Hand-over note after the visit. The customer is an integrator who fits out fair stands and showrooms, each for one client. He wants a life-size seated humanoid robot that plays an ordinary 88-key digital piano before visitors. He places it, teaches it that site's keyboard and keeps it running himself. So a failed joint must be exchangeable on the stand without re-measuring the robot, and supplies, computer and fuses must be reachable from behind while the piano stays put.

The piano is given: 52 white keys at 23.5 mm pitch (1,222 mm in all), black keys 13.7 mm wide, 10 mm travel, key tops 690 mm above the floor, 600 mm of knee room underneath. The robot need not pedal, stand or walk.

It must:
- reach every key with one hand or the other, and play chords with both;
- play six notes a second with each hand, and press with 2 N, thumbs included;
- carry 1.5 kg at each wrist, hand included, with the arm stretched, as he may fit other hands;
- turn its body 40 degrees each way, bow 20 and turn its head 50 each way;
- measure 1.1 to 1.4 m from floor to crown, on a seat of at most 700 x 500 mm over everything fixed to it;
- weigh under 100 kg;
- stand on a 5 degree slope in any pose, and not tip when pushed on the head with 160 N;
- run from one 230 V socket at 1,100 W;
- show no cables on the figure.

Duty is eight hours a day, indoors, 10 to 35 °C, with the public beside it. It needs a stop on the robot and one in the attendant's hand, to ISO 13850. If power fails, no arm, head or body may drop.

We expect 20 a year. It is a premium product: looks and reliability count for more than cost.

The maker is a small robot builder with machining, fabrication, assembly and electronics benches, and the usual outside suppliers of mouldings, forgings, castings, printed parts, sheet work, woodwork, gears and finishing.

---

The customer wants a figure that plays. A row of pushers along the keyboard would strike every key, but the arms would be dummies. Real arms must carry real hands, so I start at the keys.

**From the last key back to the shoulder**

I put the striking line 640 mm in front of the waist axis, and the shoulders 905 mm high and 280 mm to each side. The middle of an end key lies 599 mm off centre. With the hand square to the keyboard and the little finger on that key, the wrist's bending centre is about 450 mm from the shoulder. Upper arm and forearm reach 298 + 228 = 526 mm, so every key is in reach without help from the waist.

Six axes would place the hand, but would also fix the elbow for each key. A seventh lets me keep the elbow off the chest and the posture natural. Two axes in the waist and two in the neck give the turn, the bow and the glance. That makes 18 joints. The legs are fixed covers on aluminium bars. The feet hang clear of the floor, the left one by only 3.5 mm, so on a flat floor they carry nothing.

**A hand at the pitch of the keys**

The four fingers stand at 23.5 mm, the white keys' pitch, and do not spread. Tendons from the forearm would make a slimmer hand, but they would share the wrist's 12 mm bore with the cable and change length as the wrist twists. I put the drives in the palm instead: a small bought ball-screw actuator pushes each finger, and a steel link curls its end segment.

The actuator's 55 N act on a lever of about 7 mm, which is 0.39 N·m. Because the tip curls as well, the pad moves as if on a lever of some 90 mm, so it presses with about 4 N. The thumb swings on a servo rated 0.3 N·m, with its pad 121 mm from the axis: 2.5 N. At 55 mm/s on a 7.5 mm crank, a finger turns at about 420 degrees a second. Lifting and striking through 21 degrees each way takes about 0.1 s.

**Joints that swallow their own cable**

Cables must stay out of sight and joints must be exchanged whole, so I want one hollow module, in three sizes. Planetary gears are cheaper. But with 6 arc minutes of play a joint lets the fingertip, 826 mm away, move 1.4 mm. With the elbow and the wrist's bend the sum is 2.9 mm, while a 9 mm pad on a black key has 2.3 mm to spare each side. Strain wave gears with about one arc minute keep the sum near 0.5 mm.

The sizes follow from the stretched arm. With its centre at the flange, the payload alone puts 1.5 × 9.81 × 0.656 = 9.7 N·m on the shoulder. With the arm's own weight I estimate 36 N·m, against 40 rated for a size 20 gear. Its motor could give 0.42 × 160 = 67 N·m, so the gear sets the limit, and 5,000 rpm through 160:1 gives 187 degrees a second. At the elbow the payload takes 5.3 N·m and the wrist joints about as much again, which is too much for a size 14 gear's 7.8 N·m. So shoulder to elbow has size 20, and forearm, wrist and neck have size 14. The waist, bowed with both arms forward, needs an estimated 119 N·m, and gets size 32, rated 130.

Each module has a spring-applied brake that holds more than the joint's peak torque: 72 N·m against 60, 36 against 23, and 256 against 180 at the waist. Two encoders read motor and output. Dowels let the module fit one way only, and its zero, measured on the bench, is stored in its drive board. Housings are turned from 6061, with the motor's leads in a channel outside the wall, away from what turns. Gears, motors, brakes, bearings and magnet rings are bought. The gears are ordered to my sizes, which costs lead time.

I choose 48 V. At 24 V, 1 kW means 42 A instead of 21, and the trunk has to share a 12 mm bore with three other cables. From a fused board in the chest, one cable for each arm, the waist and the neck runs from drive to drive through the bores. Its power plug measures 11.5 mm over the corners and passes. Before each joint the cable is tied to a grip, so no twist reaches a plug.

**Structure for twenty a year**

Each of the six kinds of arm link is needed 40 times a year. They are hollow, curved and in full view, so I have them sand cast in A356 with 3.5 mm walls, and machine only the ends, the seats inside and the holes. Milling them from solid would turn most of the metal to chips. The frames of pelvis, torso and head are mostly laser-cut aluminium plates, 6 to 15 mm thick, with bores and bolted edges milled.

Mould tools for the body shells would never pay back. I print them in nylon powder, mostly 3 mm thick, then smooth and paint them; only the visor is resin. Posts, ribs and lugs then cost nothing extra, but every hollow needs a way out for powder. Below the torso a ball-shaped rim dips into a round opening in the pelvis, so the waist can turn and bow without baring its inside.

**Standing among visitors**

The seat is a welded frame of 25 x 2 mm steel tube under a plywood hood. Steel sleeves carry the robot's bolts through the wood. Supplies and switchgear stand on a tray inside. A steel bar of 518 x 100 x 40 mm, 16 kg, lies low at the rear against the weight of arms stretched forward.

A stop button on the seat's back and one on a corded pendant act on a safety relay. The drives first brake to a stand, and after 0.5 s two contactors cut the 48 V. Cutting it at once would make holding brakes catch moving arms. Neither button keeps a visitor from being struck: at 187 degrees a second the fingertips of a stretched arm move at 2.7 m/s. A barrier must therefore keep the public out of the arms' reach, which takes floor from the stand.

Assembly runs from seat and pelvis frame through legs, waist and torso to the arms, shoulder first, so that the cable is threaded before each flange closes. Head and chest follow. The backs of torso and pelvis go on last and come off first. Behind them lie the computer and the fuse board, and behind the seat's back panel the supplies.

**Against the brief**

- Keys: all in reach, met. Three-note chords with both hands, met. But the thumb lies two keys from the index finger, so a hand spans a sixth and no octave; arrangements must allow for that.
- Teaching a site's keyboard: not shown. The head carries a depth camera, but the routine that finds the keys has yet to be written, and must place a pad within the 2.3 mm to spare on a black key.
- Pressing force: met, 2.5 N at the weakest, the thumb. Six notes a second: to be tested under load.
- 1.5 kg at the wrist: 36 of 40 N·m at the shoulder and 119 of 130 at the waist by estimate, with the load's centre at the flange. Each 100 mm further out adds 1.5 N·m at the shoulder and twice that at the waist, so both margins are thin; to be tested.
- Movement: met, with 45 degrees of turn, 25 of bow and 60 at the head.
- Size: met. The crown is at 1,231 mm; the seat is 600 mm wide and 419 deep over its stop button. The thighs peak at about 540 mm, under the 600 of knee room.
- Mass: 79 kg by estimate, 44 of it seat; met, even if the estimate is a fifth too low.
- Slope: not shown when free-standing. Bowed with both arms forward, the waist's 119 N·m put the centre of mass about 119 / (79 × 9.81) = 0.154 m ahead of the waist axis, as legs and ballast nearly cancel out. That is 35 mm short of the front legs' edge; at an estimated height of 0.4 m it allows some 5 degrees, with nothing to spare. So the floor anchors named below must hold it here too; to be worked out with weighed parts and tested.
- Push on the head: missed when free-standing. I estimate 150 N backward in the playing pose, 125 N with arms hanging and 70 N leaning back; forward, about 80 N already lifts the rear legs in the playing pose. A larger seat or more ballast would help, but I keep both small. So two M10 floor anchors through the ballast bar are compulsory on every site, and must be tested with 160 N on the head from all sides; where a hall's floor can't be drilled, they must go into a raised stand floor that carries robot and piano and passes the same test. With neither, the robot must not be set up. The model below has only the anchors' holes; anchors and barrier must be in place on each site before visitors are let in. The customer has still to be asked whether he can provide both.
- Power: to be tested. The supplies can deliver 1,060 W, and would then draw some 1,180 W if they are 90 and 85 per cent efficient, as I assume. So the controller caps the 48 V current at 18 A: 864 / 0.90 + 60 / 0.85 = 1,031 W from the socket.
- Cables: missed at one spot on each hand, where the thumb's short lead crosses the recess at its root; met elsewhere. A soft sleeve from the thumb to the palm cover must hide it before release. The model doesn't have it yet: its cut and its fixing have to be worked out, and whether it leaves the thumb its full swing has to be tried.
- Power failure: met for all 18 joints when they stand. A mains failure in mid-movement makes the holding brakes catch moving arms; to be tested. Fingers have no brakes and may sag.
- Stops: both provided; conformity with ISO 13850 to be assessed.
- Service from behind: met for supplies, computer and the fuses in seat and chest. The lamps' 0.5 A fuse lies inside the helmet, where nobody can reach it from behind, so it is a self-resetting one: it recovers once the 48 V is off and it has cooled. Joint exchange without re-measuring: to be tested.
- Eight hours at 35 °C: to be tested. The hand boards are the hot spot, an estimated 120 °C at the converters with all six drives stalled. How long they may stall must be worked out from the converters' limit, and the boards must cut the current by then. The two encoder rings' stray fields also need measuring on the first module.
- Wear: not shown. Six notes a second are up to 6 × 3,600 × 8 = 172,800 a day for each hand; the finger drives' life at that rate must be had from their maker, and an exchange interval set.
- Cost: not costed.

design.py (build123d, millimetres) builds the pieces and their assembly, and ends with product, the parts list, where each made piece names the folder of its shop programs. Its other words: bodies: what moves as one, the first standing still; joins: how the copies of a body hold; joints: a tree, each at 0 in the pose drawn; loops: pins that close a linkage; couples: gears, screws, belts and cables; cables: drawn only; order: each copy with the way it comes from, and how far; show: about six seconds of the product at work; beside: lies by the product; yearly: how many are made in a year; spec: the ratings, loads, sizes and flows of such a product; drives: what moves each axis; tools: tool points with their payload. Part 1 of 5:

FILE: design.py
"""Seated piano-playing humanoid: two seven-axis arms, two six-drive hands, a two-axis waist and a two-axis neck.

x points forward to the keys, y to the robot's left, z up. The waist axis stands on the origin.
"""
import math
from bisect import bisect
from collections import defaultdict, namedtuple
from functools import cache
from itertools import accumulate

from build123d import *


SIDES = {"right": -1, "left": 1}
CHAMFER = 0.4  # lead-in of bores and spigots
PRESS = 0.02  # interference of a press fit
SLIP = 0.03  # clearance of a pilot, taken off the shaft
BOND = 0.05  # gap of a bonded round seat
DOWEL_LONG, DOWEL_IN, DOWEL_PLAY = 12, 7, 0.02  # a dowel is pressed so far into one piece, and slides in the other
PITCH = {1.6: 0.35, 2: 0.4, 2.5: 0.45, 3: 0.5, 4: 0.7, 5: 0.8, 6: 1.0, 8: 1.25}  # ISO coarse threads
CLEARANCE = {1.6: 1.8, 2: 2.4, 2.5: 2.9, 3: 3.4, 4: 4.5, 5: 5.5, 6: 6.6, 8: 9.0}  # ISO 273, medium
CAP_HEAD = {1.6: 3, 2: 3.8, 2.5: 4.5, 3: 5.5, 4: 7, 5: 8.5, 6: 10, 8: 13}  # ISO 4762
HEX_KEY = {1.6: 1.5, 2: 1.5, 2.5: 2, 3: 2.5, 4: 3, 5: 4, 6: 5, 8: 6}
SUNK_HEAD = 2.24  # ISO 10642: head diameter over thread diameter
PAN_HEAD = {2.2: (4.2, 1.8), 2.9: (5.5, 2.4), 4.2: (8, 3.5)}  # tapping screws: head diameter and height
PILOT = {2.2: 1.7, 2.9: 2.3, 4.2: 3.3}  # their pilot holes
MAGNET_D, MAGNET_HIGH = 8, 3
STANDOFF_LONG, STANDOFF_STUD = 6, 3
DRILL_POINT = 0.18  # height of a 140 degree point over its diameter
X, Y, Z = Vector(1, 0, 0), Vector(0, 1, 0), Vector(0, 0, 1)
ON_FACE = (Align.CENTER, Align.CENTER, Align.MIN)


# ---------------------------------------------------------------- features


def sin(degrees):
    return math.sin(math.radians(degrees))


def cos(degrees):
    return math.cos(math.radians(degrees))


def tan(degrees):
    return math.tan(math.radians(degrees))


def polar(r, angle, z=0.0):
    return Vector(r * cos(angle), r * sin(angle), z)


def bolt_circle(d, count, first=0.0, z=0.0):
    return [polar(d / 2, first + 360 * k / count, z) for k in range(count)]


def point(at, *xyz):
    """A point of a placed piece, in the frame that holds it."""
    return (at * Pos(Vector(*xyz))).position


def way(at, *xyz):
    return point(at, *xyz) - at.position


def facing(origin, z_dir):
    return Plane(origin=Vector(origin), z_dir=Vector(z_dir)).location


def rod(start, along, d, length):
    return Solid.make_cylinder(d / 2, length, Plane(origin=Vector(start), z_dir=Vector(along)))


def block(x0, x1, y0, y1, z0, z1):
    return Solid.make_box(abs(x1 - x0), abs(y1 - y0), abs(z1 - z0), Plane((min(x0, x1), min(y0, y1), min(z0, z1))))


def chamfered(corners):
    """A lathe section (r, z); a third number chamfers that corner."""
    out = []
    for before, corner, after in zip(corners[-1:] + corners[:-1], corners, corners[1:] + corners[:1]):
        here = Vector(*corner[:2])
        if len(corner) == 2:
            out.append(corner)
        else:
            out += [tuple(here + (Vector(*other[:2]) - here).normalized() * corner[2])[:2] for other in (before, after)]
    return out


def outline(corners, plane=Plane.XY):
    """A face on a plane from its corners (u, v); a third number rounds that corner."""
    with BuildSketch() as sketch:
        Polygon(*[c[:2] for c in corners], align=None)
        for u, v, radius in (c for c in corners if len(c) == 3):
            fillet(sketch.vertices().sort_by_distance((u, v, 0))[0], radius)
    face = sketch.face()
    return plane * (face if face.normal_at().Z > 0 else -face)


def oblong(x0, x1, y0, y1, radius=0):
    return [(x, y, radius) if radius else (x, y) for x, y in ((x0, y0), (x1, y0), (x1, y1), (x0, y1))]


def turned(section, holes=()):
    """A lathe section revolved about z, with its drilled holes."""
    with BuildPart() as piece:
        with BuildSketch(Plane.XZ):
            Polygon(*chamfered(section), align=None)
        revolve(axis=Axis.Z)
        drill(holes)
    return piece.part


def ring(bore, outside, z0, z1):
    return [(bore / 2, z0), (outside / 2, z0), (outside / 2, z1), (bore / 2, z1)]


Bore = namedtuple("Bore", "at along d depth kind through sink")  # kind: drill, tap or ream; sink: countersink diameter


def plain(at, along, d, depth, through=True):
    return Bore(Vector(at), Vector(along), d, depth, "drill", through, 0)


def clear(at, along, screw, depth, sunk=False):
    return Bore(Vector(at), Vector(along), CLEARANCE[screw], depth, "drill", True, SUNK_HEAD * screw + 2 * SINK_BELOW if sunk else 0)


def tapped(at, along, screw, depth, through=False):
    return Bore(Vector(at), Vector(along), screw, depth, "tap", through, 0)


def reamed(at, along, d, depth, through=True):
    return Bore(Vector(at), Vector(along), d, depth, "ream", through, 0)


def dowel_seat(at, along, d, depth):
    return reamed(at, along, d - PRESS, depth)


def dowel_hole(at, along, d, depth=DOWEL_LONG - DOWEL_IN + 1, through=True):
    return reamed(at, along, d + DOWEL_PLAY, depth, through)


SINK_BELOW = 0.2  # a countersunk head lies so far under the face


def drilled_depth(hole):
    return hole.depth + (0 if hole.through or hole.kind == "drill" else 2 * PITCH[hole.d] if hole.kind == "tap" else 1)


def drill(holes):
    """Cuts a list of holes into the piece that is being built."""
    cutters = []
    for hole in holes:
        r, deep = hole.d / 2, drilled_depth(hole)
        core = r - PITCH[hole.d] / 2 if hole.kind == "tap" else r - 0.1 if deep > hole.depth else r
        mouth = [(hole.sink / 2, 0), (r, hole.sink / 2 - r)] if hole.sink else [(r, 0)]
        step = [(core, hole.depth), (core, deep)] if deep > hole.depth else []
        tip = deep if hole.through else deep + 2 * core * DRILL_POINT
        corners = [(0, 0), *mouth, (r, hole.depth), *step, (0, tip)]
        cutter = Solid.revolve(Face(Wire.make_polygon([(a, 0, b) for a, b in corners])), 360, Axis.Z)
        cutters.append(facing(hole.at, hole.along) * cutter)
    if cutters:
        add(cutters, mode=Mode.SUBTRACT)


def threads(holes):
    return [{"male": False, "d": h.d, "pitch": PITCH[h.d], "from": list(h.at), "to": list(h.at + h.along * h.depth)} for h in holes if h.kind == "tap"]


# ---------------------------------------------------------------- lofts


def section(x, y0, y1, z0, z1, n):
    """The outline across X at x: y0 to y1 wide, z0 to z1 high. n: 2 an ellipse, 3 full, 6 nearly square."""
    y, half, mid, edges = (y0 + y1) / 2, (y1 - y0) / 2, (z0 + z1) / 2, []
    for high in (z1 - mid, z0 - mid):
        turns = [k * math.pi / 400 for k in range(401)]
        rise = [abs(math.sin(t)) ** (2 / n) if 0 < k < 400 else 0 for k, t in enumerate(turns)]
        fine = [Vector(x, y + half * math.copysign(abs(math.cos(t)) ** (2 / n), math.cos(t)), mid + high * r) for t, r in zip(turns, rise)]
        run = [0, *accumulate((b - a).length for a, b in zip(fine, fine[1:]))]
        spots = [(bisect(run, s := run[-1] * k / 12) - 1, s) for k in range(1, 12)]
        points = [fine[0], *(fine[i] + (fine[i + 1] - fine[i]) * ((s - run[i]) / (run[i + 1] - run[i])) for i, s in spots), fine[-1]]
        ways = [Vector(0, 0, sense * high).normalized() * (run[-1] / 12) for sense in (1, -1)]
        edges.append(Edge.make_spline(points, ways, parameters=list(range(13)), scale=False))
    return Wire(edges)


def rounded(row, depth, how):
    """Rows that close an end over depth: a "dome", or a barrel about "y"."""
    x, y0, y1, z0, z1, n = row
    y, z, out = (y0 + y1) / 2, (z0 + z1) / 2, []
    for f in (0.12, 0.2, 0.3, 0.4, 0.5, 0.6, 0.7, 0.8, 0.87, 0.93, 0.97, 0.99, 1):
        fy = f if how == "dome" else 1 - 0.25 * (1 - f) ** 2
        out.append((x + depth * (1 - math.sqrt(1 - f * f)), y + (y0 - y) * fy, y + (y1 - y) * fy, z + (z0 - z) * f, z + (z1 - z) * f, n))
    return out


def even(rows):
    """Rows at even steps, on curves that pass through the given ones and never overshoot them."""
    steps = [math.hypot(b[0] - a[0], max(abs(v - u) for u, v in zip(a[1:5], b[1:5]))) for a, b in zip(rows, rows[1:])]
    rates = [[(v - u) / h for u, v in zip(a, b)] for a, b, h in zip(rows, rows[1:], steps)]
    slopes = [rates[0], *([2 * p * q / (p + q) if p * q > 0 else 0 for p, q in zip(a, b)] for a, b in zip(rates, rates[1:])), rates[-1]]
    out, count = [], min(max(round(sum(steps) / 15), 14), 36)
    for i in range(count):
        s, k = i * sum(steps) / (count - 1), 0
        while k < len(steps) - 1 and s > steps[k]:
            s, k = s - steps[k], k + 1
        t, h = s / steps[k], steps[k]
        out.append([(1 + 2 * t) * (1 - t) ** 2 * a + t * (1 - t) ** 2 * h * p + t * t * (3 - 2 * t) * b + t * t * (t - 1) * h * q for a, b, p, q in zip(rows[k], rows[k + 1], slopes[k], slopes[k + 1])])
    return out


def laid(rows, wall, start, end):
    if wall:
        slope = lambda k, i: (rows[min(k + 1, len(rows) - 1)][i] - rows[max(k - 1, 0)][i]) / (rows[min(k + 1, len(rows) - 1)][0] - rows[max(k - 1, 0)][0])
        rows = [(r[0], *(r[i] + wall * math.hypot(1, slope(k, i)) * (1 if i % 2 else -1) for i in range(1, 5)), r[5]) for k, r in enumerate(rows)]
    for sense, how in ((1, start), (-1, end)):
        first, rest = (rows[0], rows[1:]) if sense > 0 else (rows[-1], rows[-2::-1])
        first = (first[0] + sense * (wall if how else -bool(wall)), *first[1:])
        rows = ((rounded(first, sense * (how[0] - wall), how[1]) if how else [first]) + list(rest))[::sense]
    return even(rows)


@cache
def body(rows, wall=0.0, start=None, end=None):
    """A smooth solid along X through rows (x, y0, y1, z0, z1, n). start, end: (depth, how) closes that end. With wall: the room inside it."""
    return Solid.make_loft([section(*row) for row in laid(rows, wall, start, end)])


@cache
def upright(rows, wall=0.0):
    """A smooth solid along Z through rows (z, x0, x1, half width, n)."""
    along_z = Plane(origin=(0, 0, 0), x_dir=Z, z_dir=Y)
    return Solid.make_loft([along_z * section(*row) for row in laid([(z, x0, x1, -w, w, n) for z, x0, x1, w, n in rows], wall, None, None)])


# ---------------------------------------------------------------- standard parts


@cache
def make_cap_screw(d, length):
    """ISO 4762."""
    with BuildPart() as screw:
        Cylinder(CAP_HEAD[d] / 2, d, align=ON_FACE)
        add(rod((0, 0, 0), -Z, d, length))
        with BuildSketch(Plane.XY.offset(d)):
            RegularPolygon(HEX_KEY[d] / 2, 6, major_radius=False)
        extrude(amount=-0.55 * d, mode=Mode.SUBTRACT)
    return screw.part


@cache
def make_sunk_screw(d, length):
    """ISO 10642."""
    head = SUNK_HEAD * d / 2
    with BuildPart() as screw:
        add(turned([(0, 0), (head, 0), (d / 2, d / 2 - head), (d / 2, -length), (0, -length)]))
        with BuildSketch():
            RegularPolygon(d / 3, 6, major_radius=False)
        extrude(amount=-0.44 * d, mode=Mode.SUBTRACT)
    return screw.part


@cache
def make_tapping_screw(d, length):
    head, high = PAN_HEAD[d]
    return turned([(0, high), (head / 2, high, 0.4 * high), (head / 2, 0), (d / 2, 0), (d / 2, 0.8 * d - length), (0.1 * d, -length), (0, -length)])


@cache
def make_set_screw(d, length):
    """ISO 4026."""
    with BuildPart() as screw:
        add(turned([(0, 0), (d / 2, 0), (d / 2, -length, 0.12 * d), (0, -length)]))
        with BuildSketch():
            RegularPolygon(d / 4, 6, major_radius=False)
        extrude(amount=-0.65 * d, mode=Mode.SUBTRACT)
    return screw.part


@cache
def make_pin(d, length):
    """Hardened dowel or hinge pin; the knurl that bites into the nylon at one end of a hinge pin is left plain"""
    return turned([(0, 0), (d / 2, 0, 0.1 * d), (d / 2, length, 0.1 * d), (0, length)])


def standoff_threads():
    return [{"male": True, "d": 2, "pitch": PITCH[2], "from": [0, 0, 0], "to": [0, 0, -STANDOFF_STUD]}, *threads([tapped((0, 0, STANDOFF_LONG), -Z, 2, 4)])]


@cache
def make_standoff():
    """M2, with a stud below and a thread above."""
    with BuildPart() as standoff:
        with BuildSketch():
            RegularPolygon(2, 6, major_radius=False)
        extrude(amount=STANDOFF_LONG)
        add(rod((0, 0, 0), -Z, 2, STANDOFF_STUD))
        drill([tapped((0, 0, STANDOFF_LONG), -Z, 2, 4)])
    return standoff.part


@cache
def make_magnet():
    return turned([(0, 0), (MAGNET_D / 2, 0, 0.2), (MAGNET_D / 2, MAGNET_HIGH, 0.2), (0, MAGNET_HIGH)])


@cache
def make_nut():
    """ISO 4032 M4."""
    with BuildPart() as nut:
        with BuildSketch():
            RegularPolygon(7 / 2, 6, major_radius=False)
            Circle(2, mode=Mode.SUBTRACT)
        extrude(amount=3.2)
    return nut.part


CLIP_D, CLIP_WIDE, CLIP_THICK, CLIP_SCREW_AT, CLIP_END, CLIP_HIGH, WASHER_THICK = 12, 10, 1.2, 14, 19, 2.6, 0.8


@cache
def make_cable_clip():
    """Nylon P-clip; the cables run along y."""
    r, bend, leg = (CLIP_D + CLIP_THICK) / 2, 1 + CLIP_THICK / 2, CLIP_HIGH - CLIP_THICK / 2
    axis = r + CLIP_THICK / 2
    fall = math.degrees(math.asin((axis - leg - bend) / (r + bend)))
    with BuildPart() as clip:
        with BuildLine(Plane.XZ) as path:
            Line((CLIP_END, CLIP_THICK / 2), (0, CLIP_THICK / 2))
            CenterArc((0, axis), r, -90, -270 - fall)
            CenterArc(((r + bend) * cos(fall), leg + bend), bend, 180 - fall, 90 + fall)
            Line(((r + bend) * cos(fall), leg), (CLIP_END, leg))
        with BuildSketch(Plane(origin=(CLIP_END, 0, CLIP_THICK / 2), x_dir=Y, z_dir=-X)):
            Rectangle(CLIP_WIDE, CLIP_THICK)
        sweep(path=path.line)
        drill([plain((CLIP_SCREW_AT, 0, 0), Z, 4.4, CLIP_HIGH + 1)])
    return clip.part


@cache
def make_lock_nut():
    """ISO 7040 M8."""
    with BuildPart() as nut:
        with BuildSketch():
            RegularPolygon(13 / 2, 6, major_radius=False)
        extrude(amount=6.8)
        Cylinder(6, 9.2, align=ON_FACE)
        Hole(4)
    return nut.part


# ---------------------------------------------------------------- joint modules
# One hollow module in three sizes. Its axis is z, the output looks to +z, and z = 0 is the face that bolts to the link.
# The reducers have their frame's pitch circle and ratings; flange, bolt circles and cam bore are ordered to these sizes, not from stock.
# A dowel through housing and gear ring and one in the output let a module fit one way only; its zero is measured between the two on the test stand, and stored in its board.
# The cable tube and the hubs of brake and encoders are bonded with a medium-strength retaining compound, and are drawn off whole.

Brake = namedtuple("Brake", "name d pcd disc torque watts")  # at the joint it holds more than the peak torque
SMALL_BRAKE, WAIST_BRAKE = Brake("Brake", d=44, pcd=38, disc=34, torque=0.45, watts=5), Brake("Waist brake", d=60, pcd=54, disc=48, torque=1.6, watts=7)
Size = namedtuple("Size", "name frame ratio rated peak flange seat rim pcd screw screw_length gear_screw_length nose hub hub_length out out_pcd out_screw dowel dowel_length "
                          "cam pilot plate stator stack coil gap rotor torque rpm amps lead brake")
WAIST = Size("Waist", frame=32, ratio=160, rated=130, peak=180, flange=114, seat=7, rim=8, pcd=104, screw=5, screw_length=25, gear_screw_length=14, nose=94, hub=68, hub_length=11, out=35, out_pcd=54, out_screw=5,
             dowel=4, dowel_length=18, cam=8.5, pilot=78, plate=84, stator=70, stack=18, coil=5, gap=50, rotor=40, torque=1.25, rpm=2500, amps=7, lead=1.5, brake=WAIST_BRAKE)
ARM = Size("Arm", frame=20, ratio=160, rated=40, peak=60, flange=79, seat=9, rim=5, pcd=71, screw=4, screw_length=20, gear_screw_length=12, nose=63, hub=50, hub_length=8.5, out=30, out_pcd=34, out_screw=4,
           dowel=4, dowel_length=18, cam=6, pilot=55, plate=52, stator=50, stack=14, coil=4, gap=35, rotor=26, torque=0.42, rpm=5000, amps=4.7, lead=1.2, brake=SMALL_BRAKE)
WRIST = Size("Wrist", frame=14, ratio=80, rated=7.8, peak=23, flange=69, seat=7, rim=4, pcd=62, screw=3, screw_length=16, gear_screw_length=10, nose=55, hub=42, hub_length=7.5, out=24, out_pcd=28, out_screw=3,
             dowel=3, dowel_length=16, cam=4.5, pilot=55, plate=52, stator=50, stack=8, coil=4, gap=35, rotor=26, torque=0.25, rpm=3500, amps=2, lead=1.2, brake=SMALL_BRAKE)
SIZES = (WAIST, ARM, WRIST)
MODULE_SCREWS, OUT_SCREW_FIRST, HOUSING_DOWEL, OUT_DOWEL = 6, 30, 30, 60
GEAR_SCREW, GEAR_SCREW_FIRST = 3, 90  # two screws of its own hold the gear ring on the housing
Bearing = namedtuple("Bearing", "name code bore outside split grams")
BEARING, TUBE_BEARING = Bearing("Bearing", 6704, bore=20, outside=27, split=22.5, grams=(2.5, 3.5)), Bearing("Tube bearing", 6702, bore=15, outside=21, split=17.5, grams=(1.5, 2))
BEARING_WIDE, BEARING_LIP, BEARING_SLIDE = 4, 24.5, 0.03
SEAL_BORE, SEAL_OD, SEAL_WIDE = 16, 22, 3  # lip seal G 16 x 22 x 3
SHOULDER_D, SHAFT_BORE, CAM_BORE, LEDGE_BORE = 22, 14.5, 18, 17
CAM_FLAT = 0.35  # depth of the flats that drive the wave generator and the brake disc
PLATE_THICK, PLATE_SPIGOT, PLATE_PLAY, PILOT_PLAY, PILOT_LENGTH, PILOT_RELIEF = 5, 1.5, 0.1, 0.07, 8, 0.6
STATOR_RIM, AIR_GAP = 1.2, 0.6
BULKHEAD = 5
BRAKE_LONG, BRAKE_HUB, BRAKE_BORE, BRAKE_SINK, BRAKE_PLAY, BRAKE_PILOT = 14, 22, 24, 2.7, 0.1, 1.5
DISC_AT, MOTOR_HUB_AT, SHAFT_END, TUBE_BEARING_AT = 7, 12, 16, 16.4  # behind the bulkhead's front face
MOTOR_FLANGE_AT, MOTOR_RING_AT, MOTOR_HUB_END, OUTPUT_RING_AT, RING_FACE, BOARD_AT = 19.4, 20.6, 21.4, 21.9, 23.6, 25  # likewise
MOTOR_RING_D, MOTOR_RING_BORE, MOTOR_HUB_D, JACK_PCD = 36.8, 31.2, 23, 27
OUTPUT_RING_D, OUTPUT_RING_BORE, OUTPUT_SHOULDER, OUTPUT_FLANGE = 30, 15, 17, (20, 1)
OUTPUT_SENSOR_R = 11.24  # that of its data sheet for 32 pole pairs
TUBE_D, TUBE_BORE, TUBE_END, TUBE_HEAD, TUBE_COLLAR, TUBE_SUNK, TUBE_PROUD, TUBE_FLARE = 14, 12, 13.5, 18, 23, 3, 3, 1.5  # an XT30 plug, 11.5 over its corners, passes the bore
BOARD_D, BOARD_HOLE, BOARD_THICK, BOARD_PCD, BOARD_FIRST = 54, 14.5, 1.6, 49, 90
PLUG_R, PLUG_HIGH, BORE_PLUG, LINK_PLUG = 19.5, 13.3, 60, 120  # the cores leave a plug sideways, so high over the board
LAND_WIDE, LAND_HIGH, LAND_RELIEF = 4.6, 1.5, 12  # the board lies on three lands, where it has no copper
MOTOR_LEADS, LEAD_PITCH, LEAD_ANGLE, MOTOR_PLUG = 6, 2, 270, (21.5, 1.1)  # two leads a phase, to a Molex Pico-Lock 2.0 plug: radius of its mouth, height over the board
CHANNEL_WIDE, LEAD_WINDOW, LEAD_WINDOW_DEEP, LEAD_WINDOW_ROUND, MOTOR_NOTCH = 13, 8, 3, 2.5, 23.2
BRAKE_LEAD_PITCH, BRAKE_LEAD_ANGLE, BRAKE_LEAD_AT, BRAKE_LEAD_OUT, BRAKE_PLUG = 1.25, 180, 16, 4, (23, 1.8)  # Molex PicoBlade
BRAKE_SLOT, BRAKE_SLOT_DEEP, BRAKE_NOTCH = 3, 10.5, 25
GRIP_HIGH, GRIP_THICK, GRIP_POST, GRIP_ARM, GRIP_SADDLE, TIE_AT, TIE_LOOP, TIE = 11, 3, 5.2, 7, (11, 16.5, -8, 5), 13.8, 4.2, (2.5, 1)
HUB_WEB, HUB_COLLAR, HUB_SPIGOT, HUB_WALL = 5, 4, 10, 7
HUB_D = {ARM: 76, WRIST: 66}
HUB_SCREWS = {ARM: (40, 90, 140, 210, 270, 330), WRIST: (55, 125, 225, 315)}  # unevenly spaced, so that the next link fits one way only
BAND_THICK = 1.2


def plate_back(m):
    return m.seat + PLATE_SPIGOT - PLATE_THICK


def stack_front(m):
    return plate_back(m) - 0.5 - m.coil


def stack_back(m):
    return stack_front(m) - m.stack


def bulkhead(m):
    return stack_back(m) - m.coil - 1


def board_back(m):
    return bulkhead(m) - BOARD_AT - BOARD_THICK


def cam_back(m):
    return m.seat + PLATE_SPIGOT + 1


def race(m):
    """The inner end of the output's hub."""
    return m.out - m.hub_length


def seal_back(m):
    return race(m) - 0.5


def housing_dowel(m, turn=0, z=0.0):
    return polar(m.pcd / 2, HOUSING_DOWEL + turn, z)


def output_dowel(m, turn=0, z=0.0):
    return polar(m.out_pcd / 2, OUT_DOWEL + turn, z)


def housing_end(m):
    """The waist's housing ends at its brake."""
    return bulkhead(m) - (BULKHEAD + BRAKE_PILOT if m is WAIST else BOARD_AT)


def housing_section(m):
    wall, end, body_r, pocket, seat = bulkhead(m), housing_end(m), (m.pilot - PILOT_RELIEF) / 2, (m.brake.d + BRAKE_PLAY) / 2, (BEARING.outside + SLIP) / 2
    return [(m.plate / 2, m.seat, CHAMFER), (m.flange / 2, m.seat, CHAMFER), (m.flange / 2, 0, CHAMFER), ((m.pilot - PILOT_PLAY) / 2, 0), ((m.pilot - PILOT_PLAY) / 2, -PILOT_LENGTH), (body_r, -PILOT_LENGTH - 1),
            (body_r, end, CHAMFER), (pocket, end, CHAMFER), (pocket, wall - BULKHEAD), (BEARING_LIP / 2, wall - BULKHEAD), (BEARING_LIP / 2, wall - BEARING_WIDE),
            (seat, wall - BEARING_WIDE), (seat, wall, CHAMFER), (m.stator / 2 - STATOR_RIM, wall), (m.stator / 2 - STATOR_RIM, stack_back(m)),
            ((m.stator + BOND) / 2, stack_back(m)), ((m.stator + BOND) / 2, plate_back(m), CHAMFER), (m.plate / 2, plate_back(m))]


def housing_holes(m):
    floor, end = bulkhead(m) - BULKHEAD, housing_end(m)
    return [*(clear(p, -Z, m.screw, m.seat) for p in bolt_circle(m.pcd, MODULE_SCREWS, z=m.seat)), dowel_seat(housing_dowel(m, z=m.seat), -Z, m.dowel, m.seat),
            *(tapped(p, -Z, GEAR_SCREW, m.seat, True) for p in gear_screws(m, m.seat)), *(tapped(p, Z, 2.5, BULKHEAD, True) for p in brake_screws(m.brake, floor)),
            *(tapped(p, Z, 2, 5) for p in board_screws(end) if m is not WAIST)]


def gear_screws(m, z):
    return bolt_circle(m.pcd, 2, GEAR_SCREW_FIRST, z)


def brake_screws(brake, z):
    return bolt_circle(brake.pcd, 3, BOARD_FIRST + 60 * (brake is WAIST_BRAKE), z)


def board_screws(z):
    return bolt_circle(BOARD_PCD, 3, BOARD_FIRST, z)


def channel_floor(m):
    """Beside the bulkhead's front face; x runs along the axis."""
    return Plane(origin=polar(m.stator / 2, LEAD_ANGLE, bulkhead(m)), x_dir=Z, z_dir=polar(1, LEAD_ANGLE))


def lead_window():
    return oblong(-LEAD_WINDOW / 2, LEAD_WINDOW / 2, -CHANNEL_WIDE / 2, CHANNEL_WIDE / 2, LEAD_WINDOW_ROUND)


def reliefs():
    """From land to land: the angles at which the middle line of each begins and ends."""
    spare = 2 * math.degrees(math.asin((LAND_WIDE + LAND_RELIEF) / 2 / BOARD_PCD))
    return [(BOARD_FIRST + 120 * k + spare, BOARD_FIRST + 120 * (k + 1) - spare) for k in range(3)]


@cache
def make_motor_housing(m):
    """The motor's leads leave by a window and lie in a channel outside, so that the wall stands between them and all that turns."""
    with BuildPart() as housing:
        add(turned(housing_section(m), housing_holes(m)))
        extrude(outline(oblong(-BOARD_AT, 0, -CHANNEL_WIDE / 2, CHANNEL_WIDE / 2), channel_floor(m)), m.pilot - m.stator, mode=Mode.SUBTRACT)
        extrude(outline(lead_window(), channel_floor(m).offset(-LEAD_WINDOW_DEEP)), LEAD_WINDOW_DEEP + m.pilot - m.stator, mode=Mode.SUBTRACT)
        if m is not WAIST:
            with BuildSketch(Plane.XY.offset(housing_end(m))):
                for first, last in reliefs():
                    SlotArc(Edge.make_circle(BOARD_PCD / 2, start_angle=first, end_angle=last), LAND_RELIEF)
            extrude(amount=LAND_HIGH, mode=Mode.SUBTRACT)
            with BuildSketch(Plane.XY.offset(housing_end(m))):  # slot for the brake's leads
                Rectangle(m.pilot, BRAKE_SLOT, BRAKE_LEAD_ANGLE, align=(Align.MIN, Align.CENTER))
            extrude(amount=BRAKE_SLOT_DEEP, mode=Mode.SUBTRACT)
    return housing.part


def front_plate_section(m):
    r, seat, top, lip = (m.plate - SLIP) / 2, (BEARING.outside + SLIP) / 2, PLATE_THICK - PLATE_PLAY, BEARING_WIDE + PLATE_PLAY
    return [(seat, 0, CHAMFER), (r, 0, CHAMFER), (r, top, CHAMFER), (BEARING_LIP / 2, top), (BEARING_LIP / 2, lip), (seat, lip)]


@cache
def make_front_plate(m):
    """Bonded into the housing, it centres the gear. The front bearing is bonded into it where it settles, so that the rear one alone locates the rotor."""
    return turned(front_plate_section(m))


def rotor_shaft_section(m):
    wall, nose, tip, end = bulkhead(m), cam_back(m) + m.cam, seal_back(m) + SEAL_WIDE + 0.5, bulkhead(m) - SHAFT_END
    journal, cam, seat = (BEARING.bore + PRESS / 2) / 2, (CAM_BORE - SLIP) / 2, (m.rotor - SLIP) / 2
    return [(SHAFT_BORE / 2, tip), (SEAL_BORE / 2, tip, CHAMFER), (SEAL_BORE / 2, nose), (cam, nose, CHAMFER), (cam, cam_back(m)),
            (journal, cam_back(m), 0.25), (journal, plate_back(m)), (SHOULDER_D / 2, plate_back(m)), (SHOULDER_D / 2, stack_front(m)),
            (seat, stack_front(m), CHAMFER), (seat, stack_back(m)), (m.rotor / 2 + 1.5, stack_back(m)), (m.rotor / 2 + 1.5, stack_back(m) - 2), (SHOULDER_D / 2, stack_back(m) - 2), (SHOULDER_D / 2, wall),
            (journal, wall), (journal, wall - DISC_AT, 0.25), (cam, wall - DISC_AT), (cam, end, 0.3), (SHAFT_BORE / 2, end)]


def shaft_flats(m):
    """How far the flats lie from the axis, and where each begins and ends."""
    return CAM_BORE / 2 - CAM_FLAT - SLIP, [(cam_back(m), cam_back(m) + m.cam), (bulkhead(m) - SHAFT_END, bulkhead(m) - DISC_AT)]


@cache
def make_rotor_shaft(m):
    flat, spans = shaft_flats(m)
    with BuildPart() as shaft:
        add(turned(rotor_shaft_section(m)))
        add([block(flat, CAM_BORE, -4, 4, z0, z1) for z0, z1 in spans], mode=Mode.SUBTRACT)
    return shaft.part


def with_flat(hub):
    """A hub whose bore has the shaft's flat."""
    box = hub.bounding_box()
    with BuildPart() as piece:
        add([hub, block(CAM_BORE / 2 - CAM_FLAT, CAM_BORE / 2 + 0.5, -3, 3, box.min.Z, box.max.Z)])
    return piece.part


def cable_tube_section(m):
    top, face, under, step, end = m.out + TUBE_PROUD, m.out - 0.2, m.out - TUBE_SUNK, bulkhead(m) - SHAFT_END, board_back(m)
    head, collar, code = (TUBE_HEAD - SLIP) / 2, (TUBE_COLLAR - SLIP) / 2, (TUBE_END - BOND) / 2
    return [(TUBE_BORE / 2, top, TUBE_FLARE), (head, top, CHAMFER), (head, face), (collar, face), (collar, under, 0.3), (TUBE_D / 2, under), (TUBE_D / 2, step), (code, step), (code, end, 0.2), (TUBE_BORE / 2, end, 0.3)]


@cache
def make_cable_tube(m):
    """Turns with the output, guards the cable and drives the output encoder. Its collar lies flat on the gear's ledge, its rear end runs in a bearing, and its head is the pilot of the next link."""
    return turned(cable_tube_section(m))


def pitch_circle(m):
    return m.frame * 2.54


def gear_ring_holes(m):
    return [*(clear(p, Z, m.screw, m.rim) for p in bolt_circle(m.pcd, MODULE_SCREWS, z=m.seat)), *(clear(p, Z, GEAR_SCREW, m.rim) for p in gear_screws(m, m.seat)),
            dowel_hole(housing_dowel(m, z=m.seat), Z, m.dowel, m.rim)]


@cache
def make_gear_ring(m):
    """Circular spline, with the outer ring of the crossed roller bearing and its lip seal."""
    teeth, inside = pitch_circle(m) / 2 + 0.05, race(m) - 0.5
    return turned([(m.plate / 2, m.seat), (m.flange / 2, m.seat), (m.flange / 2, m.seat + m.rim), (m.nose / 2, m.seat + m.rim), (m.nose / 2, m.out - 1, 0.6), (m.hub / 2 + 0.03, m.out - 1),
                   (m.hub / 2 + 0.03, inside), (teeth + 1.2, inside), (teeth + 1.2, cam_back(m) + m.cam), (teeth, cam_back(m) + m.cam), (teeth, m.seat + PLATE_SPIGOT),
                   (m.plate / 2, m.seat + PLATE_SPIGOT)], gear_ring_holes(m))


def gear_output_holes(m):
    return [*(tapped(p, -Z, m.out_screw, m.hub_length, True) for p in bolt_circle(m.out_pcd, MODULE_SCREWS, OUT_SCREW_FIRST, m.out)), dowel_seat(output_dowel(m, z=m.out), -Z, m.dowel, m.hub_length)]


@cache
def make_gear_output(m):
    """Flexspline cup, with the inner ring of the crossed roller bearing. A ledge in its bore bears the cable tube in front and the inner seal behind."""
    cup, hub, seal, floor, ledge = pitch_circle(m) / 2, race(m), (SEAL_OD - PRESS) / 2, m.out - TUBE_SUNK, seal_back(m) + SEAL_WIDE
    return turned([(cup - 0.7, cam_back(m)), (cup, cam_back(m)), (cup, hub - 1), (seal + 1.3, hub - 1), (seal + 1.3, hub), (m.hub / 2, hub), (m.hub / 2, m.out, CHAMFER), (TUBE_COLLAR / 2, m.out),
                   (TUBE_COLLAR / 2, floor), (LEDGE_BORE / 2, floor), (LEDGE_BORE / 2, ledge), (seal, ledge), (seal, hub - 1.7, 0.3), (cup - 0.7, hub - 1.7)], gear_output_holes(m))


@cache
def make_shaft_seal():
    """Its lip runs on the rotor shaft's nose, and keeps the grease of the cup from the cable tube and the encoders."""
    lip, rim = SEAL_BORE / 2, SEAL_OD / 2
    return turned([(rim, 0), (rim, SEAL_WIDE), (lip + 0.9, SEAL_WIDE), (lip, 0.8), (lip + 0.5, 0.3), (lip + 1.6, SEAL_WIDE - 0.8), (rim - 0.7, SEAL_WIDE - 0.8), (rim - 0.7, 0)])


@cache
def make_wave_generator(m):
    return with_flat(turned(ring(CAM_BORE, pitch_circle(m) - 1.5, cam_back(m), cam_back(m) + m.cam)))


@cache
def make_stator(m):
    """Laminations between two potted end windings."""
    coil, front, back = m.stator / 2 - STATOR_RIM - 1, stack_front(m), stack_back(m)
    with BuildPart() as stator:
        add(turned([(m.gap / 2, front + m.coil), (coil, front + m.coil, 1), (coil, front), (m.stator / 2, front), (m.stator / 2, back), (coil, back), (coil, back - m.coil, 1), (m.gap / 2, back - m.coil)]))
    return stator.part


@cache
def make_rotor(m):
    return turned(ring(m.rotor, m.gap - 2 * AIR_GAP, stack_back(m), stack_front(m)))


@cache
def make_bearing_inner(bearing):
    return turned(ring(bearing.bore, bearing.split, 0, BEARING_WIDE))


@cache
def make_bearing_outer(bearing):
    return turned([(bearing.split / 2 + 0.05, 0), (bearing.outside / 2, 0, 0.3), (bearing.outside / 2, BEARING_WIDE, 0.3), (bearing.split / 2 + 0.05, BEARING_WIDE)])


# For the brakes and the encoders, z = 0 is the bulkhead's front face.
BRAKE_BACK = -BULKHEAD - BRAKE_LONG


def standoff_holes(brake):
    return [tapped(p, Z, 2, STANDOFF_STUD + 1) for p in board_screws(BRAKE_BACK) if brake is WAIST_BRAKE]


@cache
def make_brake(brake):
    bore, slot = BRAKE_BORE / 2, brake.disc / 2 + 0.3
    with BuildPart() as magnet:
        add(turned([(bore, -BULKHEAD), (brake.d / 2, -BULKHEAD), (brake.d / 2, BRAKE_BACK), (bore, BRAKE_BACK), (bore, -DISC_AT - 2.1), (slot, -DISC_AT - 2.1), (slot, -DISC_AT + 0.1), (bore, -DISC_AT + 0.1)]))
        drill([hole for p in brake_screws(brake, BRAKE_BACK) for hole in (clear(p, Z, 2.5, BRAKE_LONG), plain(p, Z, 4.8, BRAKE_SINK))])
        drill(standoff_holes(brake))
    return magnet.part


@cache
def make_brake_disc(brake):
    return with_flat(turned([(CAM_BORE / 2, -DISC_AT), (brake.disc / 2, -DISC_AT), (brake.disc / 2, -DISC_AT - 2), (BRAKE_HUB / 2, -DISC_AT - 2), (BRAKE_HUB / 2, -MOTOR_HUB_AT), (CAM_BORE / 2, -MOTOR_HUB_AT)]))


def motor_hub_section():
    sleeve, spigot, seat = MOTOR_HUB_D / 2, (MOTOR_RING_BORE - SLIP) / 2, (TUBE_BEARING.outside + SLIP) / 2
    return [(CAM_BORE / 2, -MOTOR_HUB_AT, 0.3), (sleeve, -MOTOR_HUB_AT, 0.3), (sleeve, -MOTOR_FLANGE_AT), (MOTOR_RING_D / 2, -MOTOR_FLANGE_AT), (MOTOR_RING_D / 2, -MOTOR_RING_AT), (spigot, -MOTOR_RING_AT),
            (spigot, -MOTOR_HUB_END, 0.2), (seat, -MOTOR_HUB_END, 0.3), (seat, -TUBE_BEARING_AT), (CAM_BORE / 2, -TUBE_BEARING_AT)]


def motor_hub_holes():
    """For two screws that jack it off against the brake."""
    return [tapped(p, Z, 2, MOTOR_HUB_END - MOTOR_FLANGE_AT, True) for p in bolt_circle(JACK_PCD, 2, z=-MOTOR_HUB_END)]


@cache
def make_motor_encoder_hub():
    """Sits on the rotor shaft's end, against the brake disc, and holds the cable tube's bearing."""
    return turned(motor_hub_section(), motor_hub_holes())


def output_hub_section():
    journal, spigot, shoulder, (flange, thick) = (TUBE_BEARING.bore - BEARING_SLIDE) / 2, (OUTPUT_RING_BORE - SLIP) / 2, -TUBE_BEARING_AT - BEARING_WIDE, OUTPUT_FLANGE
    return [(TUBE_END / 2, -TUBE_BEARING_AT), (journal, -TUBE_BEARING_AT, 0.25), (journal, shoulder), (OUTPUT_SHOULDER / 2, shoulder), (OUTPUT_SHOULDER / 2, thick - OUTPUT_RING_AT),
            (flange / 2, thick - OUTPUT_RING_AT), (flange / 2, -OUTPUT_RING_AT), (spigot, -OUTPUT_RING_AT), (spigot, -RING_FACE, 0.25), (TUBE_END / 2, -RING_FACE)]


@cache
def make_output_encoder_hub():
    """Bonded on the cable tube. It slides into the bearing up to its shoulder, which centres tube and ring and sets the gap between the encoders."""
    return turned(output_hub_section())


@cache
def make_motor_encoder_ring():
    """Both rings have narrow poles, whose field dies away within millimetres, so that each sensor reads its own ring alone."""
    return turned(ring(MOTOR_RING_BORE, MOTOR_RING_D, -RING_FACE, -MOTOR_RING_AT))


@cache
def make_output_encoder_ring():
    return turned(ring(OUTPUT_RING_BORE, OUTPUT_RING_D, -RING_FACE, -OUTPUT_RING_AT))


@cache
def make_drive_board():
    """Lies face down on the housing, so that its holes and the notches for the leads are mirrored."""
    with BuildPart() as board:
        with BuildSketch():
            Circle(BOARD_D / 2)
            Circle(BOARD_HOLE / 2, mode=Mode.SUBTRACT)
            with PolarLocations(BOARD_PCD / 2, 3, -BOARD_FIRST):
                Circle(2.2 / 2, mode=Mode.SUBTRACT)
            for angle, floor, half in ((LEAD_ANGLE, MOTOR_NOTCH, CHANNEL_WIDE / 2), (BRAKE_LEAD_ANGLE, BRAKE_NOTCH, BRAKE_SLOT / 2)):
                add(Rot(0, 0, -angle) * outline(oblong(floor, BOARD_D, -half, half, 1)), mode=Mode.SUBTRACT)
        extrude(amount=BOARD_THICK)
    return board.part


@cache
def make_cable_grip():
    """Stands on a board's first screw, between the two sockets, which keep it from turning. The cable that passes the joint is tied to its saddle: no twist or pull reaches the plug, and the cable stays off the turning tube."""
    turn, screw, top = BORE_PLUG - BOARD_FIRST, BOARD_PCD / 2, Plane.XY.offset(GRIP_HIGH)
    arm = [(TIE_AT, -GRIP_ARM / 2), (PLUG_R, -GRIP_ARM / 2), (screw, 0.2 - GRIP_POST / 2), (screw, GRIP_POST / 2 - 0.2), (PLUG_R, GRIP_ARM / 2), (TIE_AT, GRIP_ARM / 2)]
    with BuildPart() as grip:
        with BuildSketch(top):
            add([outline(oblong(*GRIP_SADDLE, 1)), Rot(0, 0, turn) * outline(arm)])
            with Locations(*[(TIE_AT, s * (TIE_LOOP + TIE[1] + 0.4) / 2) for s in (-1, 1)]):
                Rectangle(TIE[0] + 0.5, TIE[1] + 0.4, mode=Mode.SUBTRACT)
        extrude(amount=-GRIP_THICK)
        add(rod(polar(screw, turn), Z, GRIP_POST, GRIP_HIGH))
        drill([clear(polar(screw, turn), Z, 2, GRIP_HIGH)])
    return grip.part


@cache
def make_cable_tie():
    """Drawn closed round the grip's saddle and the cable."""
    (wide, thick), half, low, top = TIE, TIE_LOOP / 2, GRIP_HIGH - GRIP_THICK, PLUG_HIGH + TIE_LOOP / 2
    with BuildPart() as tie:
        with BuildSketch(Plane.YZ.offset(TIE_AT)):
            add(outline([(-half - thick, low - thick, thick), (half + thick, low - thick, thick), (half + thick, top + thick, half + thick - 0.1), (-half - thick, top + thick, half + thick - 0.1)]))
            add(outline([(-half, low), (half, low), (half, top, half - 0.1), (-half, top, half - 0.1)]), mode=Mode.SUBTRACT)
        extrude(amount=wide / 2, both=True)
        add(block(TIE_AT - 2.3, TIE_AT + 2.3, half + thick / 2, half + 4, GRIP_HIGH + 0.2, top))
    return tie.part


def hub_section(m):
    """z = 0 is the gear's output face."""
    top, r = HUB_COLLAR + HUB_SPIGOT, (HUB_D[m] - SLIP) / 2
    return [(TUBE_HEAD / 2, 0, CHAMFER), (m.flange / 2, 0, CHAMFER), (m.flange / 2, HUB_COLLAR), (r, HUB_COLLAR), (r, top, 0.8), (HUB_D[m] / 2 - HUB_WALL, top, CHAMFER),
            (HUB_D[m] / 2 - HUB_WALL, HUB_WEB), (TUBE_HEAD / 2, HUB_WEB, 1)]


def hub_screw_ways(m):
    return [polar(1, angle) for angle in HUB_SCREWS[m]]


def hub_holes(m):
    return [*(clear(p, -Z, m.out_screw, HUB_WEB) for p in bolt_circle(m.out_pcd, MODULE_SCREWS, OUT_SCREW_FIRST, HUB_WEB)), dowel_hole(output_dowel(m, z=HUB_WEB), -Z, m.dowel, HUB_WEB),
            *(tapped(w * HUB_D[m] / 2 + Z * (HUB_COLLAR + HUB_SPIGOT / 2), -w, 3, HUB_WALL + 0.2, True) for w in hub_screw_ways(m))]


@cache
def make_twist_hub(m):
    """The next link slides over it and takes radial screws."""
    return turned(hub_section(m), hub_holes(m))


# ---------------------------------------------------------------- arm links
# Each link is one casting: half of a joint's drum about x, from the seam at x = 0, and a tube along z.
# A motor link holds the drum's module and, in its tube, the next twist module. A web link bolts to the outputs of both.

SHOULDER = (54, 280, 905)
SHOULDER_SWEEP = 15
UPPER_ARM, FOREARM, WRIST_TO_FLANGE = 298, 228, 130
ARM_POSE = {"right": (-39, -64, -33, -86, 40, 70, -3), "left": (-36, -71, -45, -87, 40, 62, 8)}
TWIST_RANGE, TWIST_CLOCK = 175, -90  # a twist module is turned so that its plugs lie where the tube is not scooped
SEAM_GAP, LINK_WALL, NECK_GAP, LINK_DRAFT = 0.5, 3.5, 2, 1.5
SEAT_RING, WEB_RIM, LUG_D, LUG_INSET, LUG_LONG = 6, 1, 10, 3.5, 9
WEB, WEB_BOSS = {ARM: 6, WRIST: 4}, {ARM: 8, WRIST: 6}
FEED_RIB_WIDE, FEED_RIB_PROUD, BOSS_RUN_OUT = 16, 3, 0.2  # a rib on the web lets the riser on the drum's crest feed the boss
SCOOP_ROUND, SCOOP_BEVEL, NECK_BLEND, NECK_TAPER, CABLE_WINDOW = 6, 25, 4, 50, 16
CAP_WALL, CAP_SCREW_INSET, CAP_FOOT, CAP_SPIGOT, CAP_PLAY = 2.2, 5, 2, 1.5, 1
BAND_WALL, BAND_GAP = 1, 0.05
CAP_SCREWS = (60, 180, 300)

Drum = namedtuple("Drum", "radius seam fold module")  # seam: along the axis from the arm's middle; fold: range each way
SHOULDER_DRUM = Drum(radius=45, seam=-6, fold=115, module=ARM)
ELBOW_DRUM = Drum(radius=45, seam=4, fold=130, module=ARM)
WRIST_DRUM = Drum(radius=39, seam=-2, fold=110, module=WRIST)
Cap = namedtuple("Cap", "name radius high round disc")
SHOULDER_CAP = Cap("Shoulder cap", radius=45, high=14, round=11, disc=54)
ELBOW_CAP = Cap("Elbow cap", radius=45, high=30, round=16, disc=48)
ELBOW_LID = Cap("Elbow lid", radius=45, high=8, round=7, disc=0)
WRIST_CAP = Cap("Wrist cap", radius=39, high=17, round=13, disc=44)
WRIST_LID = Cap("Wrist lid", radius=39, high=8, round=7, disc=0)
Link = namedtuple("Link", "name drum motor top cap tube neck length scoop slant twist collar bevel", defaults=[HUB_COLLAR, 0])  # scoop: where the full tube begins; collar: how deep the output lies in it; bevel: where that round the scoop ends
SHOULDER_LINK = Link("Shoulder link", SHOULDER_DRUM, motor=False, top=44, cap=SHOULDER_CAP, tube=44, neck=38, length=87, scoop=50, slant=0.2, twist=ARM)
UPPER_ARM_LINK = Link("Upper arm link", SHOULDER_DRUM, motor=True, top=52, cap=SHOULDER_CAP, tube=44, neck=38, length=167.5, scoop=60, slant=0.5, twist=ARM)
ELBOW_LINK = Link("Elbow link", ELBOW_DRUM, motor=False, top=48, cap=ELBOW_LID, tube=44, neck=34, length=130, scoop=60, slant=0.35, twist=ARM, bevel=102)
FOREARM_LINK = Link("Forearm link", ELBOW_DRUM, motor=True, top=42, cap=ELBOW_CAP, tube=39, neck=38, length=157.5, scoop=60, slant=0.1, twist=WRIST)
WRIST_LINK = Link("Wrist link", WRIST_DRUM, motor=False, top=39, cap=WRIST_LID, tube=39, neck=33, length=70, scoop=43, slant=0.1, twist=WRIST)
HAND_LINK = Link("Hand link", WRIST_DRUM, motor=True, top=44, cap=WRIST_CAP, tube=39, neck=34, length=129.5, scoop=44, slant=0.15, twist=WRIST, collar=0)
LINKS = (SHOULDER_LINK, UPPER_ARM_LINK, ELBOW_LINK, FOREARM_LINK, WRIST_LINK, HAND_LINK)


def tube_axis(link):
    return -link.drum.seam if link.motor else link.drum.seam


def seam_face(link):
    return 0 if link.motor else SEAM_GAP


def twist_seat(link):
    """Where the twist module's flange lies in a motor link."""
    return link.length + SEAM_GAP - link.collar - link.twist.out


def round_drum(radius, angle, x):
    """A point about the drum's axis; angle 0 looks along the tube."""
    return Vector(x, radius * sin(angle), radius * cos(angle))


def link_tube(link, wall, end):
    """The tube up to end, narrowing to a neck at the drum; with wall, the room in it."""
    r, waist, full = link.tube - wall, link.neck - wall, min(link.drum.radius + NECK_TAPER, link.length - HUB_SPIGOT - 4)
    with BuildPart() as tube:
        with BuildSketch(Plane.XZ):
            with BuildLine():
                Polyline((-r, full), (-r, end), (0, end), (0, 0), (-waist, 0))
                TangentArc((-r, full), (-waist, 0), tangent=(0, -1))
            make_face()
        revolve(axis=Axis.Z)
    return Pos(tube_axis(link), 0, 0) * tube.part


def link_scoop(link, wall):
    """What is cut from the tube so that the mating link can swing: a flat beside the seam, a roof, and a bevel round it."""
    roof, reach = tan(link.drum.fold - 90), 70
    flat, apex = NECK_GAP + wall, link.scoop + wall * math.hypot(1, roof, link.slant)
    side = outline([(flat, -2 * reach), (flat, apex, SCOOP_ROUND + wall), (flat - reach, apex + reach * link.slant), (flat - reach, -2 * reach)], Plane.XZ)
    halves = [Solid.extrude(side, Vector(tan(LINK_DRAFT), s, roof) * reach) for s in (-1, 1)]
    if link.bevel:
        r, spread = link.tube - wall / cos(SCOOP_BEVEL), reach * tan(SCOOP_BEVEL)
        cone = Solid.revolve(outline([(r - spread, -reach), (r + spread, -reach), (r + spread, reach)], Plane.XZ), 360, Axis.Z)
        halves += [(Pos(0, 0, link.bevel - link.scoop) * half) & (Pos(tube_axis(link), 0, link.bevel) * cone) for half in halves]
    return halves

def link_skin(link, stock=0.0):
    """The outside; with stock, longer at its three ends."""
    drum, past = link.drum, 60
    with BuildPart() as skin:
        add(link_tube(link, 0, link.length + stock))
        add(Rot(180, 0, 0) * rod((-past, 0, 0), X, 2 * drum.radius, 2 * past))
        on_drum = lambda e: all(abs(math.hypot((e @ t).Y, (e @ t).Z) - drum.radius) < 0.01 for t in (0, 0.5, 1))
        fillet([e for e in skin.edges().filter_by(GeomType.BSPLINE) if on_drum(e)], NECK_BLEND)
        add([*link_scoop(link, 0), rod((link.top, 0, 0), X, 2 * past, past)], mode=Mode.SUBTRACT)
        add(Rot(180, 0, 0) * rod((seam_face(link) - stock, 0, 0), X, 2 * drum.radius, link.top - seam_face(link) + 2 * stock))
    return skin.part


def feed_rib(link, stock):
    """From the web's boss to the crest of the drum. It ends where the boss is faced for the screw heads."""
    m, half = link.drum.module, FEED_RIB_WIDE / 2
    face = m.out + WEB_BOSS[m]
    with BuildPart() as rib:
        add(block(m.out + 2, face + FEED_RIB_PROUD, 0, link.drum.radius - LINK_WALL + WEB_RIM, -half, half))
        add(rod((face + stock, 0, 0), X, m.hub + 2 * (BOSS_RUN_OUT - stock), FEED_RIB_PROUD), mode=Mode.SUBTRACT)
    return rib.part


def link_room(link, stock=0.0):
    """The hollow; with stock, as the core leaves it."""
    drum, m, c, past = link.drum, link.drum.module, tube_axis(link), 12
    inner = 2 * (drum.radius - LINK_WALL)
    with BuildPart() as room:
        if link.motor:
            seat = twist_seat(link)
            add(link_tube(link, LINK_WALL, seat - SEAT_RING).cut(*link_scoop(link, LINK_WALL)))
            add(rod((0, 0, 0), X, inner + 2, SEAT_RING), mode=Mode.SUBTRACT)
            add(rod((SEAT_RING, 0, 0), X, inner, link.top + past - SEAT_RING))
            add(rod((-past, 0, 0), X, m.pilot - 2 * stock, past + SEAT_RING + 1))
            add(rod((c, 0, seat - SEAT_RING - 1), Z, link.twist.pilot - 2 * stock, SEAT_RING + 2 + stock))
            add(rod((c, 0, seat + stock), Z, 2 * (link.tube - LINK_WALL - stock), link.length + past - seat - stock))
        else:
            add(rod((-past, 0, 0), X, inner, link.top + 2 * past))
            add(link_tube(link, LINK_WALL, link.length - HUB_SPIGOT - 0.3).cut(*link_scoop(link, LINK_WALL), block(-99, 99, -99, 99, -1, m.hub / 2 - 3)))
            window = Solid.extrude(outline(oblong(-CABLE_WINDOW / 2, CABLE_WINDOW / 2, m.hub / 2 - 1, inner, 4), Plane.YZ.offset(m.out)), X * WEB_BOSS[m])
            add(rod((m.out + 1, 0, 0), X, inner + 2 * WEB_RIM, WEB[m]).cut(window), mode=Mode.SUBTRACT)  # web, with a window toward the neck
            add(rod((m.out - stock, 0, 0), X, m.hub, WEB_BOSS[m] + 2 * stock), mode=Mode.SUBTRACT)
            add(feed_rib(link, stock), mode=Mode.SUBTRACT)
            add(rod((c, 0, link.length - HUB_SPIGOT - 0.7), Z, HUB_D[link.twist] - 2 * stock, HUB_SPIGOT + past))
        root = link.top - LUG_LONG if link.motor else m.out + WEB[m]
        add([rod(round_drum(drum.radius - LUG_INSET, a, root), X, LUG_D, link.top - root + 1.2 * stock) for a in CAP_SCREWS], mode=Mode.SUBTRACT)
    return room.part


def link_holes(link):
    drum, m, c = link.drum, link.drum.module, tube_axis(link)
    holes = [tapped(round_drum(drum.radius - CAP_SCREW_INSET, a, link.top), -X, 2, 6) for a in CAP_SCREWS]
    if link.motor:
        holes += [tapped(round_drum(m.pcd / 2, 60 * k, 0), X, m.screw, SEAT_RING, True) for k in range(MODULE_SCREWS)]
        holes += [dowel_hole(round_drum(m.pcd / 2, HOUSING_DOWEL + 180, 0), X, m.dowel, SEAT_RING), dowel_hole(housing_dowel(link.twist, TWIST_CLOCK, twist_seat(link)) + X * c, -Z, link.twist.dowel, SEAT_RING)]
        return holes + [tapped(p + X * c, -Z, link.twist.screw, SEAT_RING, True) for p in bolt_circle(link.twist.pcd, MODULE_SCREWS, TWIST_CLOCK, twist_seat(link))]
    holes += [clear(round_drum(m.out_pcd / 2, OUT_SCREW_FIRST + 60 * k, m.out), X, m.out_screw, WEB_BOSS[m]) for k in range(MODULE_SCREWS)]
    holes += [dowel_hole(round_drum(m.out_pcd / 2, -OUT_DOWEL, m.out), X, m.dowel, WEB_BOSS[m])]
    under = link.tube - BAND_THICK
    return holes + [clear(w * under + Vector(c, 0, link.length - HUB_SPIGOT / 2), -w, 3, under - HUB_D[link.twist] / 2 + 0.3, True) for w in hub_screw_ways(link.twist)]


def lead_in(at, along, d):
    return Solid.make_cone(d / 2 + CHAMFER, d / 2, CHAMFER, Plane(origin=Vector(at), z_dir=Vector(along)))


@cache
def make_link(link):
    m, c = link.drum.module, tube_axis(link)
    with BuildPart() as casting:
        add(link_skin(link))
        add(link_room(link), mode=Mode.SUBTRACT)
        if link.motor:
            add([lead_in((0, 0, 0), X, m.pilot), lead_in((c, 0, twist_seat(link)), -Z, link.twist.pilot)], mode=Mode.SUBTRACT)
        else:
            add([rod((m.out, 0, 0), X, TUBE_HEAD, WEB_BOSS[m]), lead_in((m.out, 0, 0), X, TUBE_HEAD), lead_in((c, 0, link.length), -Z, HUB_D[link.twist])], mode=Mode.SUBTRACT)
            with Locations((c, 0, link.length - HUB_SPIGOT)):  # rebate for the band
                add(turned(ring(2 * (link.tube - BAND_THICK), 2 * link.tube + 1, 0, HUB_SPIGOT + 1)), mode=Mode.SUBTRACT)
        drill(link_holes(link))
    return casting.part


@cache
def make_band(link):
    """Rubber ring bonded over the radial screws of a twist joint; it is peeled off and renewed when the joint is opened."""
    bore = 2 * (link.tube - BAND_THICK + BAND_GAP)
    return turned(ring(bore, bore + 2 * BAND_WALL, 0, HUB_SPIGOT - 0.4))


@cache
def make_shoulder_sleeve():
    """Hides the first module in the arm hole, as a motor link hides the others."""
    return turned(ring(ARM.flange + 2, 2 * SHOULDER_LINK.tube, 0, ARM.out + HUB_COLLAR - SEAM_GAP))


@cache
def make_cap(cap):
    """Closes a drum; z = 0 is its rim."""
    r, spots = cap.radius, [polar(cap.radius - CAP_SCREW_INSET, a) for a in CAP_SCREWS]
    mouth = r - LINK_WALL - CAP_PLAY - CAP_SPIGOT
    with BuildPart() as lid:
        revolve(outline([(0, 0), (r, 0), (r, cap.high, cap.round), (0, cap.high)], Plane.XZ), Axis.Z)
        with BuildPart(mode=Mode.SUBTRACT):
            revolve(outline([(0, 0), (mouth, 0), (mouth, 0.5), (r - CAP_WALL - 1, 2), (r - CAP_WALL - 1, cap.high - CAP_WALL, min(cap.round - CAP_WALL, cap.high - CAP_WALL - 2.2)), (0, cap.high - CAP_WALL)], Plane.XZ), Axis.Z)
            add([rod(p, Z, LUG_D - 2, cap.high) for p in spots], mode=Mode.SUBTRACT)
        with BuildSketch():  # spigot, open at the lugs
            Circle(r - LINK_WALL - CAP_PLAY)
            Circle(mouth, mode=Mode.SUBTRACT)
            with Locations(*spots):
                Circle(LUG_D - 2, mode=Mode.SUBTRACT)
        extrude(amount=-CAP_SPIGOT)
        if cap.disc:
            add(turned([(cap.disc / 2 - 3, cap.high + 1), (cap.disc / 2 - 3, cap.high), (cap.disc / 2 - 2, cap.high - 0.8), (cap.disc / 2 - 1, cap.high - 0.8), (cap.disc / 2, cap.high), (cap.disc / 2, cap.high + 1)]), mode=Mode.SUBTRACT)
        drill([clear(p, Z, 2, CAP_FOOT) for p in spots] + [plain(p + Z * CAP_FOOT, Z, 4.4, cap.high) for p in spots])
    return lid.part


# ---------------------------------------------------------------- hands
# Palm frame: origin on the knuckle axis, x toward the fingers, z out of the back of the hand.

FLANGE_D, FLANGE_PROUD, FLANGE_CLOCK = 77, 6, 90
KNUCKLE_AHEAD, KNUCKLE_ABOVE, PALM_RISE = 93, 35, 24
PALM = Plane(origin=(KNUCKLE_ABOVE, 0, KNUCKLE_AHEAD), x_dir=(sin(PALM_RISE), 0, cos(PALM_RISE)), z_dir=(cos(PALM_RISE), 0, -sin(PALM_RISE))).location
POST_Y, POST_THICK, POST_SCREWS, POST_FRONT, POST_BOTTOM = 22, 6, (-7, 7), -58, -16
PLATE_UNDER, PLATE_TOP, PLATE_BACK, PLATE_SCREWS = 5.5, 8.5, -79, (-75, -63)
FINGER_PITCH, FINGER_WIDE, FINGER_PLAY = 23.5, 17, 0.3  # the pitch of white keys, DIN 8995
FINGERS = {"index": 1.5, "middle": 0.5, "ring": -0.5, "little": -1.5}  # pitches toward the thumb
FINGER_REST, FINGER_RANGE = 18, 85
KNUCKLE_PIN, PIN, PIN_PLAY, PIN_PRESS, CRANK_BOSS = 2.5, 2, 0.03, 0.03, 4.6
SHAFT_CHAMFER, SHAFT_SLOT = 0.3, 2.55
PROXIMAL, CHANNEL, CHANNEL_TOP = 38, 11, 5.6
CRANK, ANCHOR, ANCHOR_ANGLE, HEEL, HEEL_ANGLE = 7.5, 6, 45, 5.2, -50
CURL_LINK_THICK, CURL_LINK_WIDE, CURL_LINK_RIM = 1.5, 2.6, 1.2
ROOF_RAMP, ROOF_RAMP_DEEP, ROOF_RAMP_WIDE = (6, 12), 0.9, 6  # room for the curl link under the rear edge of the channel's roof
WALL_RELIEF = (28, -5, 8)  # room under the channel's walls for the shoulder of the curled end segment: x, z, radius
TAIL = (-53, -7)  # pivot of the finger actuators
ACTUATOR, ACTUATOR_FROM, ACTUATOR_EYE, ACTUATOR_ROD = 10, 4.6, 5.8, 4
Actuator = namedtuple("Actuator", "name pin front top rod bore motor rating grams")  # front and top of the case, from the tail's eye
FINGER_ACTUATOR = Actuator("Finger actuator", KNUCKLE_PIN, front=40, top=10.5, rod=26, bore=20, motor="brushless motor 8 x 24 beside", rating="stroke 12, 55 mm/s unloaded, 55 N rated, 240 N stall", grams=21)
THUMB_ACTUATOR = Actuator("Thumb actuator", PIN, front=46, top=5, rod=18, bore=13, motor="brushless motor 8 x 18 behind", rating="stroke 7, 24 mm/s unloaded, 70 N rated, 270 N stall", grams=18)
PROXIMAL_ROWS = ((-6, -8.5, 8.5, -13, 7.6, 4.5), (12, -8.5, 8.5, -13, 7.6, 4.2), (30, -8.3, 8.3, -12, 7.3, 4), (46, -8.1, 8.1, -11, 7, 4))
DISTAL_ROWS = ((-7, -8, 8, -9, 7, 4), (8, -8, 8, -8, 7, 3.4), (22, -7.6, 7.6, -8.5, 4.5, 3), (33, -7.2, 7.2, -11.5, 0.5, 2.8), (46, -6.6, 6.6, -16, -5, 2.6))
DISTAL_SCALE, DISTAL_HOLE = {"Fingertip": 1, "Little fingertip": 0.86}, (20, -1, 2.5)  # the hole across the end segment: x, z, diameter
PAD, PAD_THICK, PAD_SUNK = (9, 7), 3, 1
FINGER_NOSE, FINGER_FACET, FINGER_STRIKE = 6, 2.7, 42  # a pad lies on a facet of the nose, which is level when the end segment slopes as it does on a key
THUMB_ROOT, THUMB_DROP, THUMB_SPLAY, THUMB_LIFT, THUMB_RANGE = (-72, 47.5, -11), 18, 16, 12, 70  # stretched, the thumb lies two keys from the index
THUMB_HINGE, THUMB_CRANK, THUMB_TAIL, THUMB_ROOM = (60, 3), 5.5, (5.5, -2), 10.8
